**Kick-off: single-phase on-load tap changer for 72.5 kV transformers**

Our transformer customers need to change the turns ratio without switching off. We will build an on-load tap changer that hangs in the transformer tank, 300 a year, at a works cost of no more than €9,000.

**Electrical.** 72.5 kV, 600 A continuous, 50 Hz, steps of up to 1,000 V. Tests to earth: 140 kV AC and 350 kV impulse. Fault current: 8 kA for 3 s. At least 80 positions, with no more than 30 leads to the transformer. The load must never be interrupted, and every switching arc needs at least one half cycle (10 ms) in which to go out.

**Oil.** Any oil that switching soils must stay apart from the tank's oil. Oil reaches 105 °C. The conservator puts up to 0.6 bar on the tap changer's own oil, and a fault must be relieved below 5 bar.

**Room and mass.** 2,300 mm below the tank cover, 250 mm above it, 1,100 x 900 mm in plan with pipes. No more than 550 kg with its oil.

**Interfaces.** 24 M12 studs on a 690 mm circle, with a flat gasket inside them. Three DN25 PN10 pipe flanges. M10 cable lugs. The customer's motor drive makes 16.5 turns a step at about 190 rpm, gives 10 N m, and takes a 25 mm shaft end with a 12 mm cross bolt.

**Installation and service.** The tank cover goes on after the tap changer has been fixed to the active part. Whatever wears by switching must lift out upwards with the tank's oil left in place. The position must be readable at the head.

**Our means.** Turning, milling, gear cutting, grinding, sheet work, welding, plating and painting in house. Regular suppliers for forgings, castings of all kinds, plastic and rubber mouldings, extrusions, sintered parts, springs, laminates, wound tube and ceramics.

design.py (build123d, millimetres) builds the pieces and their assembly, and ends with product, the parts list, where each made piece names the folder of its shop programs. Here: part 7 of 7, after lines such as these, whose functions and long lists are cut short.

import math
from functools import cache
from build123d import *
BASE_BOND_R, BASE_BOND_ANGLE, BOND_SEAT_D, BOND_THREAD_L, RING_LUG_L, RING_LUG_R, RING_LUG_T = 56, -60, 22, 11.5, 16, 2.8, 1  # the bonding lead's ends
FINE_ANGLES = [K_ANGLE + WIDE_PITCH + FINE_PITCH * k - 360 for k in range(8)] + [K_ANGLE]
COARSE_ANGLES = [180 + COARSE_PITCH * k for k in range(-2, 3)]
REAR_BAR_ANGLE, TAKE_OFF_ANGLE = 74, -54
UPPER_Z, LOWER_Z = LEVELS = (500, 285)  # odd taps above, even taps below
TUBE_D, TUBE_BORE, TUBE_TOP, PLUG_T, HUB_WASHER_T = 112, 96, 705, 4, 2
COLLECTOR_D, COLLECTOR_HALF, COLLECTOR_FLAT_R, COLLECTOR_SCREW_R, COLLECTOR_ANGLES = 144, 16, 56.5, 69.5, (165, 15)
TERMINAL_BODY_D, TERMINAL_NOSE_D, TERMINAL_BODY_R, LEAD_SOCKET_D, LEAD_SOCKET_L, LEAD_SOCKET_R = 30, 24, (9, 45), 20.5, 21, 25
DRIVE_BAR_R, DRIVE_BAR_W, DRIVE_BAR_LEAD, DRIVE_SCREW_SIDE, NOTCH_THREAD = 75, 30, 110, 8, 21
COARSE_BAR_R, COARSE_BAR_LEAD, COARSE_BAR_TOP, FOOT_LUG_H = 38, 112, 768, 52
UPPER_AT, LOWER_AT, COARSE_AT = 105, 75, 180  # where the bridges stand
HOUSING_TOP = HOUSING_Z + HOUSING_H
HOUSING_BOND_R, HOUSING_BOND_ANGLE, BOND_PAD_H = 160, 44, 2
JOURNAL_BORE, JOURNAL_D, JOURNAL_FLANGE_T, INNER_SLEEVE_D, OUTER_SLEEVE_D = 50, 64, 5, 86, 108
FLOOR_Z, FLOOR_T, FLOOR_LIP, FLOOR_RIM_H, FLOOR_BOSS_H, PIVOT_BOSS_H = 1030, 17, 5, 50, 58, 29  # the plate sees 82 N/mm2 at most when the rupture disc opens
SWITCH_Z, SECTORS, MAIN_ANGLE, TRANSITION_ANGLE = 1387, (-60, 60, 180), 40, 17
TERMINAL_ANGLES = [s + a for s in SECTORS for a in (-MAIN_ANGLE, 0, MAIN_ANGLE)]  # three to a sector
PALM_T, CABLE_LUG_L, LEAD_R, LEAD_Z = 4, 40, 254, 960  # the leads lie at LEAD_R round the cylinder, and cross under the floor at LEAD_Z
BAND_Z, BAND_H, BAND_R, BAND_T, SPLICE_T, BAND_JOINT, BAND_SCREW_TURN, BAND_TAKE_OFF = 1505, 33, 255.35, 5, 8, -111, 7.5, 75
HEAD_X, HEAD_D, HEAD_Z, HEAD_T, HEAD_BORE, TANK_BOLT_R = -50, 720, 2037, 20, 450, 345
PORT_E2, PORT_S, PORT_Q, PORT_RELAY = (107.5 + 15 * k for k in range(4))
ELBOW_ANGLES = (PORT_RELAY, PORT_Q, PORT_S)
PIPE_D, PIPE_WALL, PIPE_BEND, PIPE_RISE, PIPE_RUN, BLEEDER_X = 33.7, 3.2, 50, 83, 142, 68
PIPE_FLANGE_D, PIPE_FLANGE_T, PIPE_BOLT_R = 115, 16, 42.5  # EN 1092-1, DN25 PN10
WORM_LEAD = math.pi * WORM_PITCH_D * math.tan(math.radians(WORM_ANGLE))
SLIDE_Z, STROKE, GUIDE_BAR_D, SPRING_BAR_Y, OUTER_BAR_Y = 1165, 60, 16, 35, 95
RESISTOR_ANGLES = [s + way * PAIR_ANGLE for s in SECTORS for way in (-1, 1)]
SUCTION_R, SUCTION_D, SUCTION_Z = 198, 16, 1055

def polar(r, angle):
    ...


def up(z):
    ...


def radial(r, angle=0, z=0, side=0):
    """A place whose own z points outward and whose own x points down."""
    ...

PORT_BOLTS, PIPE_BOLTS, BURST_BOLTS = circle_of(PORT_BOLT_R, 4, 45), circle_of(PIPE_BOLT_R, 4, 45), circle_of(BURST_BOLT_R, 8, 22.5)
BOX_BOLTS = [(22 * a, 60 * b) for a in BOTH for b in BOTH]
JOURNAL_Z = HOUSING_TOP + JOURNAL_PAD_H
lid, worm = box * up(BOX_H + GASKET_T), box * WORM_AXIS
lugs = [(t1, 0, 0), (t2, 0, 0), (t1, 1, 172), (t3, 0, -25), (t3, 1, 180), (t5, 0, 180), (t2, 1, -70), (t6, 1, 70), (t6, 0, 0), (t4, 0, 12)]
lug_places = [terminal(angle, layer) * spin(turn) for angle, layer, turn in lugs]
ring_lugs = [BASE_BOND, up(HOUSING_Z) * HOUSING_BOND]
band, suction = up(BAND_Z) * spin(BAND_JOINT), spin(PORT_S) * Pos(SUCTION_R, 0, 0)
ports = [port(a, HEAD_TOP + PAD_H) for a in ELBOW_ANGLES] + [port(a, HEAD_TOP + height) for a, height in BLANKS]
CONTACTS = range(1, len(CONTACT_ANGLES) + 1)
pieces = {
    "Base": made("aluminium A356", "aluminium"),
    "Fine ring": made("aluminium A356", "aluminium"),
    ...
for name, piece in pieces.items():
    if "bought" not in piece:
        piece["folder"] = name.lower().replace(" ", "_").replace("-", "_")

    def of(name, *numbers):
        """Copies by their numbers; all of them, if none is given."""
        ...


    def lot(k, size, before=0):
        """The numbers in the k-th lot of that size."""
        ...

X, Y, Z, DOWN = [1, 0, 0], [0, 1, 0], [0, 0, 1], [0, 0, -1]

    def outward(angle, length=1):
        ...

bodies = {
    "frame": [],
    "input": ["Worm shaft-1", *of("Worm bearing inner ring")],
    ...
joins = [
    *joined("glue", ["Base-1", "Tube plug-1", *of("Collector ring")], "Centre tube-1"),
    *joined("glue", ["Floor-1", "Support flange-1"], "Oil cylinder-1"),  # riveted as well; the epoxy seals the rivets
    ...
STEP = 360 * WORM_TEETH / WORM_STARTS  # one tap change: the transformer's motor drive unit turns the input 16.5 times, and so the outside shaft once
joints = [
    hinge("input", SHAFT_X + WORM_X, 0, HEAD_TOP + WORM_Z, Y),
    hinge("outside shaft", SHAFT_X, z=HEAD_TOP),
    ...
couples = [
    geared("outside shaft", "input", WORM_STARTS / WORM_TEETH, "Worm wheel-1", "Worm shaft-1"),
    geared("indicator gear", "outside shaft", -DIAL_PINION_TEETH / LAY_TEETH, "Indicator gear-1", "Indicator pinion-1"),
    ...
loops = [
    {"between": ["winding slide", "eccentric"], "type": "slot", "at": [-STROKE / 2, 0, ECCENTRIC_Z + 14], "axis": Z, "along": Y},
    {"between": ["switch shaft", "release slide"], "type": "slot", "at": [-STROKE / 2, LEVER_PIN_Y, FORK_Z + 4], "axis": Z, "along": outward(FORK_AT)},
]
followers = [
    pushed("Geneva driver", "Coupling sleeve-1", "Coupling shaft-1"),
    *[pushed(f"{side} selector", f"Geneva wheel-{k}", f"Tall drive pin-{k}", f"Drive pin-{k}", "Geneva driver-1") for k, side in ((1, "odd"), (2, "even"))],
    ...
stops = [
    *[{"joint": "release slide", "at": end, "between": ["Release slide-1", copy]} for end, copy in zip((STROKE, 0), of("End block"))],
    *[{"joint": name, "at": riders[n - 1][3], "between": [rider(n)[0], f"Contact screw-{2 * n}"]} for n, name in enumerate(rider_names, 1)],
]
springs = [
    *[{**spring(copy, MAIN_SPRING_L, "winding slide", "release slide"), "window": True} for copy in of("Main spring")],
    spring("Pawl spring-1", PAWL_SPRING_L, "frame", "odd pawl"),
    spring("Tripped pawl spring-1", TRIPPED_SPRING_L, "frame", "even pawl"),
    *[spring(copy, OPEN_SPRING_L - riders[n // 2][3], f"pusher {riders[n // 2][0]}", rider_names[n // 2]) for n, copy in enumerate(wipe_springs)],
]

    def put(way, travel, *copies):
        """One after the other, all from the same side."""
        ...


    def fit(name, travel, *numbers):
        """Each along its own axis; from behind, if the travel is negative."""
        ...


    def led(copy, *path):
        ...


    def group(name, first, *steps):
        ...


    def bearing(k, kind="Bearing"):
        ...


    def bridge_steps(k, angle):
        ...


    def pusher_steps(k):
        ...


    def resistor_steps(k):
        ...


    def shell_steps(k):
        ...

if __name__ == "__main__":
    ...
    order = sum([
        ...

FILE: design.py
        group("gearing", "Gear housing-1", fit("Short bush", 30), fit("Long bush", 170, 1), put(Z, 300, "@journal"), fit("Journal screw", 30), fit("Housing dowel", 30), fit("Upper stop pin", 40),
              put(DOWN, 260, "@coarse spindle", "@star 1", "@odd wheel", "@driver", "@even wheel", "@star 2", "@coarse gear 2", "Thrust washer-1", "Small bush-1", "Fine ring-1", "@coarse ring", "Hub washer-2", "Inner rotor hub-1"),
              fit("Hub screw", 40, *lot(1, 4)), fit("Housing screw", 40), fit("Driver key", 20), fit("Coupling sleeve", 60)),
        # the cages
        group("centre tube", "Centre tube-1", put(Z, 450, "Collector ring-2", "Bridge carrier-2", "Collector ring-1", "Bridge carrier-1"),
              *[led(f"Collector terminal-{k}", outward(COLLECTOR_ANGLES[k - 1] + 180, 25), [0, 0, 460]) for k in (2, 1)], fit("Collector screw", 40), put(Z, 50, "Tube plug-1", "Hub washer-1"), bridge_steps(1, UPPER_AT), bridge_steps(2, LOWER_AT)),
        [{"put": ["Base-1"]}],
        put(Z, 80, *of("Foot ring"), "@centre tube", "Coarse foot-1", "Coarse tube-1"),
        put(Z, 450, "Lower collector arc-1", "Coarse carrier-2", "Upper collector arc-1", "Coarse carrier-1"),
        fit("Carrier screw", 30), bridge_steps(3, COARSE_AT), bridge_steps(4, COARSE_AT),
        put(Z, 720, "Coarse drive bar-1"), fit("Coarse bar washer", 90, 1, 2, 5), fit("Coarse bar screw", 90, 1, 2, 5), put(Z, 130, "@gearing"), fit("Cross pin", 60, 1),
        *[led(screw, outward(COARSE_AT + COARSE_BAR_LEAD, 40), [0, 0, -60], outward(COARSE_AT + COARSE_BAR_LEAD, 200)) for screw in of("Coarse bar washer", 3, 4) + of("Coarse bar screw", 3, 4)],
        put(outward(UPPER_AT + DRIVE_BAR_LEAD), 40, "Drive bar-1"), put(outward(LOWER_AT - DRIVE_BAR_LEAD), 75, "Drive bar-2"), fit("Drive bar screw", 78),
        *[group(f"fine bar {k}", f"Fine bar-{k}", fit("Tap contact", 70, *lot(k, 2)), fit("Tap washer", 60, *lot(k, 2)), fit("Contact shield", 60, *lot(k, 2), *lot(k, 2, 18))) + put(outward(a), 50, f"@fine bar {k}") for k, a in enumerate(FINE_ANGLES, 1)],
        put([0, -1, 0], 260, "Cage link-1"), fit("Conical washer", 30, 11, 12), fit("Link screw", 35), fit("Link bolt", 55), fit("Link nut", 30),
        *[group(f"coarse bar {k}", f"Coarse bar-{k}", put(outward(a + 180), 80, of("Coarse contact", *lot(k, 2))), fit("Coarse contact washer", 40, *lot(k, 2)), fit("Coarse contact screw", 40, *lot(k, 2)), fit("Coarse strap", -40, k), fit("Conical washer", 40, *lot(k, 2)), fit("Strap bolt", 40, *lot(k, 2)), fit("Ball nut", 30, *lot(k, 2))) + put(outward(a), 110, f"@coarse bar {k}") for k, a in enumerate(COARSE_ANGLES, 1)],
        put(outward(REAR_BAR_ANGLE), 70, "Coarse bar-6"), put(outward(TAKE_OFF_ANGLE), 70, "Take-off bar-1"), fit("Coarse contact washer", 40, *lot(1, 4, 10)), fit("Coarse contact screw", 40, *lot(1, 4, 10)),
        fit("End shield", 40), fit("Bar screw", 45), fit("Ring lug", 40), fit("Ring lug screw", 45),
        group("coupling", "Coupling shaft-1", fit("Drive key", 20, 1), fit("Floor gear", 50, 1)), put(Z, 40, "@coupling"),
        # the oil compartment
        group("band", "Output band-1", fit("Band strap", -30), put(outward(BAND_JOINT + 180), 20, "Band splice-1"), fit("Band screw", 20)),
        # on this shaft and the output shaft, one bearing is pressed on first and home by its outer ring; the other by a sleeve that bears on both rings
        group("crank shaft", "Crank shaft-1", put(DOWN, 100, bearing(2))),
        group("compartment", "Floor-1", fit("Long bush", 40, 2), fit("Small bush", 50, 2), fit("Guide post", 60), put(Z, 120, "@crank shaft"), put(DOWN, 70, bearing(1)), put(Z, 60, *of("Floor seal")),
              put(DOWN, 60, "Circlip 30-1", "Support washer-1"), fit("Parallel key", 20, 1, 2), put(DOWN, 70, "Floor gear-2", "Gear shield-1"), put(Z, 40, "Eccentric-1", "Circlip 25-1"), fit("Drain washer", 20), fit("Drain screw", 30),
              put(Z, 220, "Oil cylinder-1"), led("Pipe clip-1", outward(PORT_S + 180, 20), [0, 0, 920]), fit("Terminal O-ring", 20), fit("Wall terminal", 50), fit("Saddle washer", -40), fit("Terminal nut", 40),
              put(Z, 620, "@band"), put(Z, 60, "Support flange-1"), fit("Rivet", 45), fit("Locating pin", 50)),
        put(Z, 150, "@compartment"), fit("Leg bolt", 70),
        fit("Lead lug", 30), *[fit("Jumper lug", 30, *[k for k, lug in enumerate(lugs[2:], 1) if lug[1] == layer]) for layer in (0, 1)], fit("Conical washer", 25, *lot(1, 9, 12)), fit("Ball nut", 25, *lot(1, 9, 10)),
        group("outside shaft", "Outside shaft-1", fit("Lower ferrule", -50), fit("Upper ferrule", 50), fit("Cross pin", 60, 2, 3, 4, 5)),
        put(Z, 1020, "@outside shaft"), led("Drive key-2", [12, 0, 0], [0, 0, -40]), put(DOWN, 45, "Shaft pinion-1", "Circlip 25-2"),
        put(Z, 60, "Head O-ring-1", "Head flange-1", "Output seal-1"), fit("Ledge screw", 70),
        group("suction pipe", "Suction head-1", fit("Suction pipe", -30)), led("@suction pipe", outward(PORT_S + 180, 45), [0, 0, 1050]),
        # the accumulator
        group("winding slide", "Winding slide-1", fit("Winding yoke", 20), fit("Slide screw", 30, *lot(1, 10)), fit("Eccentric jaw", -20), fit("Jaw screw", 35), fit("Trip pin", 30)),
        group("springs", "Release slide-1", fit("Lever pin", 30), fit("Slide cheek", -20), fit("Slide screw", 30, *lot(1, 8, 10)), put(DOWN, 60, of("Spring guide") + of("Main spring"), "@winding slide"), fit("Guide bar", 260), fit("Spring bar", 370)),
        *[group(f"pawl {k}", f"Pawl-{k}", fit("Tail pin", 20, k)) + group(f"end block {k}", f"End block-{k}", fit("Dashpot", -70, *lot(k, 2)), fit("Seat pin", 30, k), fit(name, 40)) for k, name in ((1, "Pawl spring"), (2, "Tripped pawl spring"))],
        group("accumulator", "Accumulator plate-1", put(DOWN, 50, "Switch fork-1", of("Pawl post"), of("Pilot pin"), "@pawl 1", "@pawl 2", of("Circlip 12"), "@springs"), put(X, 70, "@end block 1"), put([-1, 0, 0], 70, "@end block 2"), fit("End block screw", 30)),
        # the diverter insert
        *map(pusher_steps, CONTACTS), *map(shell_steps, (1, 2, 3)), *map(resistor_steps, range(1, 7)),
        group("upper plate", "Upper guide plate-1", fit("Long bush", 40, 3)),
        group("spark gap", "Spark gap holder-1", put(X, 40, of("Spark gap strip"), of("Electrode bolt")), fit("Ball nut", 30, 20, 21)),
        group("insert", "Lower guide plate-1", fit("Long bush", 40, 4), put(Z, 40, of("Spacer post"), "Switch cam-2"), fit("Spacer screw", 60, 4, 5, 6), put(Z, 120, "@switch shaft"), put(DOWN, 40, "@accumulator"), fit("Plate screw", 35), fit("Cross pin", 220, 6),
              put(Z, 270, *[f"@contact {k}" for k in CONTACTS], "Switch cam-1"), *[put(outward(a), 100, f"@shell {k}") for k, a in enumerate(SECTORS, 1)], put(Z, 260, of("Arc chute")), put(Z, 80, "@upper plate"),
              fit("Spacer screw", 60, 1, 2, 3), fit("Shell screw", 30), fit("Bonding screw", 20), put(Z, 200, *[f"@resistor {k}" for k in range(1, 7)], "@spark gap"), fit("Holder screw", 60),
              *[led(f"Frame screw-{k}", [0, 0, 50], outward(RESISTOR_ANGLES[(k - 1) // 2] - 90 * (-1) ** k, 14), [0, 0, 150]) for k in CONTACTS],
              put(Z, 180, of("Tail nut")), fit("Tail screw", 20),
              put(Z, 360, "Support cylinder-1", "Support plate-1"), fit("Support screw", 35)),
        put(Z, 1000, "@insert"), fit("Insert washer", 50), fit("Insert screw", 50),
        # the head
        put(Z, 50, "Head O-ring-2", "Head cover-1", "Burst cap O-ring-1", "Rupture disc-1", "Burst cap-1", "Bleeder washer-1", "Bleeder-1", of("Port O-ring"), of("Port blank")),
        *[fit(name, 40, *lot(1, 24), *lot(1, 16, 36)) for name in ("Head washer", "Head bolt")], fit("Head washer", 20, *lot(1, 8, 56)), fit("Burst cap bolt", 40), fit("Weather cap", 20),
        *[group(f"elbow {k}", f"Pipe collar-{k}", put(Z, 40, f"Pressure ring-{k}", pipe), fit("Pipe flange", 30, k), fit("Pipe bleeder", 30) if k == 3 else []) + put(Z, 60, f"@elbow {k}") for k, pipe in enumerate([*of("Pipe elbow"), "Suction elbow-1"], 1)],
        *[led(f"{name}-{n}", [0, 0, 32], outward(a + math.copysign(90, y), 12)) for name in ("Head washer", "Head bolt") for k, a in enumerate(ELBOW_ANGLES, 1) for n, (_, y) in zip(lot(k, 4, 24), PORT_BOLTS)],
        fit("Flange washer", 10), fit("Flange bolt", 40), fit("Flange nut", 30), fit("Earth bolt", 30), fit("Vent screw", 20), fit("Cap washer", 30), fit("Bleeder cap", 30),
        # the upper gearbox
        group("lay shaft", "Indicator arbor-1", put(Z, 50, "Indicator gear-1", "Indicator pinion-2")),
        group("position disc", "Indicator arbor-2", fit("Position disc", 30)),
        group("output shaft", "Output shaft-1", put(Z, 170, bearing(3))),
        group("gearbox", "Gearbox case-1", put(DOWN, 170, "@output shaft"), put(Z, 140, bearing(4), "Wheel spacer-1"), fit("Drive key", 15, 3), fit("Drive key", 15, 4), put(Z, 120, "Worm wheel-1", "Circlip 30-2"),
              [{"put": ["Worm shaft-1"], "path": [[0, -45, 0], [-3.8, 0, 0], [0, -145, 0]], "lead": WORM_LEAD, "at": worm.position}], put([0, -1, 0], 90, bearing(1, "Worm bearing"), "Bore circlip-1", "Input seal-1"), put(Y, 60, bearing(2, "Worm bearing"), "Bore circlip-2", "End cap-1"),
              put(Z, 70, "Indicator plate-1", of("Lid screw", 7, 8), "Indicator pinion-1", "@lay shaft", "@position disc", "Lid gasket-1", "Gearbox lid-1", "Window-1"), fit("Lid screw", 30, *lot(1, 6))),
        put(Z, 90, "Gearbox O-ring-1", "@gearbox"), *[led(f"{name}-{n}", [0, 0, 31], [0, math.copysign(36 if x > 0 else 52, y), 0]) for name in ("Head washer", "Head bolt") for n, (x, y) in zip(lot(1, 4, 52), BOX_BOLTS)],
    ], group("switch shaft", "Switch shaft-1", fit("Parallel key", 20, 3, 4)))

    # ---- Leads
    # The only circuit is the transformer's winding: 72.5 kV to earth, 600 A, 50 Hz, all under oil. It has no motor, sensor or control wire.
    # Tap contact, bridge, collector ring, selector lead (185 mm2), wall terminal 1 (odd taps) or 2 (even taps); jumpers (120 mm2) pass
    # 400 A and 200 A on to the like terminals of the other two sectors. In each sector: plug contact, continuous and main contact or resistor and
    # transition contact, output bar, plug contact, output terminal and strap, to the band that the transformer's lead is bolted to.

    def lug_end(k):
        barrel = lug_places[k] * radial(CABLE_LUG_L, 0, PALM_T / 2)
        return {"on": f"Wall terminal-{TERMINAL_ANGLES.index(lugs[k][0]) + 1}", "drawn": [*of("Lead lug"), *of("Jumper lug")][k], "by": "ring M10", "at": barrel.position, "out": Plane(barrel).z_dir}

    def lead(name, first, second, via, mm2, amps, **holds):
        return {"name": name, "after": "Ball nut-19", "ends": {"a": first, "b": {**second, "mm2": mm2}}, "holds": holds, "runs": [{"via": ["a", *via, "b"], "dressed": True}],
                "wires": [[name.split()[0].upper(), "a.1", "b.1", f"{mm2} mm2 white flex", amps]]}

    def selector_lead(name, k, inside_l, outside_l):
        side, angle, socket = 2 * k - 1, lugs[k][0], polar(LEAD_SOCKET_R, COLLECTOR_ANGLES[k])
        brazed = {"on": f"Collector terminal-{k + 1}", "by": "solder", "at": [*socket, LEVELS[k] + TERMINAL_BODY_D / 2 - LEAD_SOCKET_L], "out": Z, "after": f"Collector terminal-{k + 1}"}
        inside = [[*socket, UPPER_Z + 60], [0, side * JOURNAL_BORE / 4, TUBE_TOP - 50]]
        packing = {"by": "tape", "on": "Hollow journal-1", "at": [0, side * JOURNAL_BORE / 4, HOUSING_TOP - 12], "along": Z, "after": "@gearing"}
        outside = [[*polar(r, angle), z] for r, z in ((75, LEAD_Z), (LEAD_R - 65, LEAD_Z), (LEAD_R, FLOOR_Z), (LEAD_R, SWITCH_Z - 120))]
        return lead(name, brazed, lug_end(k), [inside_l, *inside, "packing", outside_l, *outside], 185, 600, packing=packing)

    def jumper(name, k, length, amps, *points):
        """From the k-th lug to the next, by points (angle, height over the terminals)."""
        return lead(name, lug_end(k), lug_end(k + 1), [length, *[[*polar(LEAD_R + 14 * (angle in SECTORS), angle), SWITCH_Z + z] for angle, z in points]], 120, amps)

    def ring_end(k, copy):
        barrel = ring_lugs[k] * radial(RING_LUG_L, 0, RING_LUG_R)
        return {"on": copy, "drawn": f"Ring lug-{k + 1}", "by": "ring M6", "at": barrel.position, "out": Plane(barrel).z_dir}

    def bonding_lead(inside_l, outside_l):
        """Holds the base at the gear housing's potential. It runs up inside the centre tube, across from the collector terminals."""
        x = JOURNAL_BORE / 2 - 2.5
        inside = [*[[*polar(r, BASE_BOND_ANGLE), z] for r, z in ((22, 32), (18, 70))], *[[0, -22, z] for z in sorted(LEVELS)], [x, -12, UPPER_Z + 70], [x - 1, 0, TUBE_TOP - 60]]
        packing = {"by": "tape", "on": "Hollow journal-1", "at": [x, 0, HOUSING_TOP - 12], "along": Z}
        outside = [[x, 0, JOURNAL_Z + 12], [*polar(50, HOUSING_BOND_ANGLE - 20), JOURNAL_Z + 28]]
        return {"name": "Bonding lead", "after": "Ring lug screw-2", "ends": {"base": ring_end(0, "Base-1"), "housing": ring_end(1, "Gear housing-1")}, "holds": {"packing": packing},
                "runs": [{"via": ["base", inside_l, *inside, "packing", outside_l, *outside, "housing"], "dressed": True}], "wires": [["BOND", "base.1", "housing.1", "6 mm2 white PTFE"]]}

    harnesses = [
        selector_lead("Odd selector lead", 0, 403, 624),
        selector_lead("Even selector lead", 1, 617, 624),
        jumper("Odd jumper 1-3", 2, 585, 400, (-124, 88), (-105, 72), (-85, 28), (-65, -34), (-50, -66), (-37, -74)),
        jumper("Odd jumper 3-5", 4, 590, 200, *[(angle, 92) for angle in (-6, 15, 38, 60, 86)]),
        jumper("Even jumper 2-6", 6, 475, 400, (118, -38), (100, -54), (80, -58), (61, -54), (42, -38)),
        jumper("Even jumper 6-4", 8, 575, 200, (6, -94), *[(angle, -100) for angle in range(-12, -80, -20)], (-84, -90)),
        bonding_lead(885, 161),
    ]

    product = {
        "name": "On-load tap changer",
        "yearly": 300,
        "part_of": "power transformer",
        "stands": False,
        "mounted": ["Head flange-1"],
        "pieces": pieces,
        "bodies": bodies,
        "joins": joins,
        "joints": joints,
        "stops": stops,
        "couples": couples,
        "loops": loops,
        "followers": followers,
        "springs": springs,
        "order": order,
        "harnesses": harnesses,
        "fills": [{"in": "Oil cylinder-1", "of": "mineral oil", "litres": 118}],
        "tolerances": {"together": [["Gear housing", "Fine ring"], ["Gear housing", "Coarse ring"], ["Geneva wheel", "Inner sleeve"], ["Geneva wheel", "Outer sleeve"], ["Switch fork", "Switch shaft"]]},
        "show": [{"move": move, "seconds": seconds, "steady": True} for k in (1, 2) for move, seconds in (({"input": k * STEP}, 2.4), ({"release slide": k % 2 * STROKE}, 0.6))],
        "spec": {
            "volts": 72500, "amps": 600, "hz": 50, "ka": 8, "bil_kv": 350, "watts_lost": 250, "cooling": "ONAN",
            "hot": dict.fromkeys(of("Resistor element") + of("Resistor tail"), 220),  # an estimate: 4 kJ a pack and throw at the rated current; here at 1.5 times that current, in oil at 105 C
            "size": [1040, 780, 2250],
            "grams": 446000,  # an estimate: 342 kg, and the oil in the compartment
            "mates": [["Head flange-1", f"PCD {2 * TANK_BOLT_R}"], *[[flange, f"PCD {2 * PIPE_BOLT_R:g}"] for flange in of("Pipe flange")], ["Wall terminal-1", "stud M10"], ["Tap contact-1", "lug M10"]],
            "swap": {"pull": Z, "grip": "Support plate-1", "release": "screws", "live": False, "tools": True},  # the diverter insert
            "loads": [{"in": "Oil cylinder-1", "bar": 0.6}, {"joint": "outside shaft", "newton_metres": 60}],  # the springs are wound while a wide step moves a coarse bridge
            # from the compartment to the relay pipe and the return pipe, and from its floor up the suction pipe
            "flows": [{"of": "mineral oil", "bar": 0.6, "in": (suction * start).position, "out": (pipe * Pos(PIPE_RUN, 0, PIPE_RISE)).position, "bore": clear}
                      for pipe, (start, clear) in zip(ports, [*2 * [(Pos(-60, 0, HEAD_Z + 10), 18)], (up(SUCTION_Z + 5), 10)])],
        },
    }
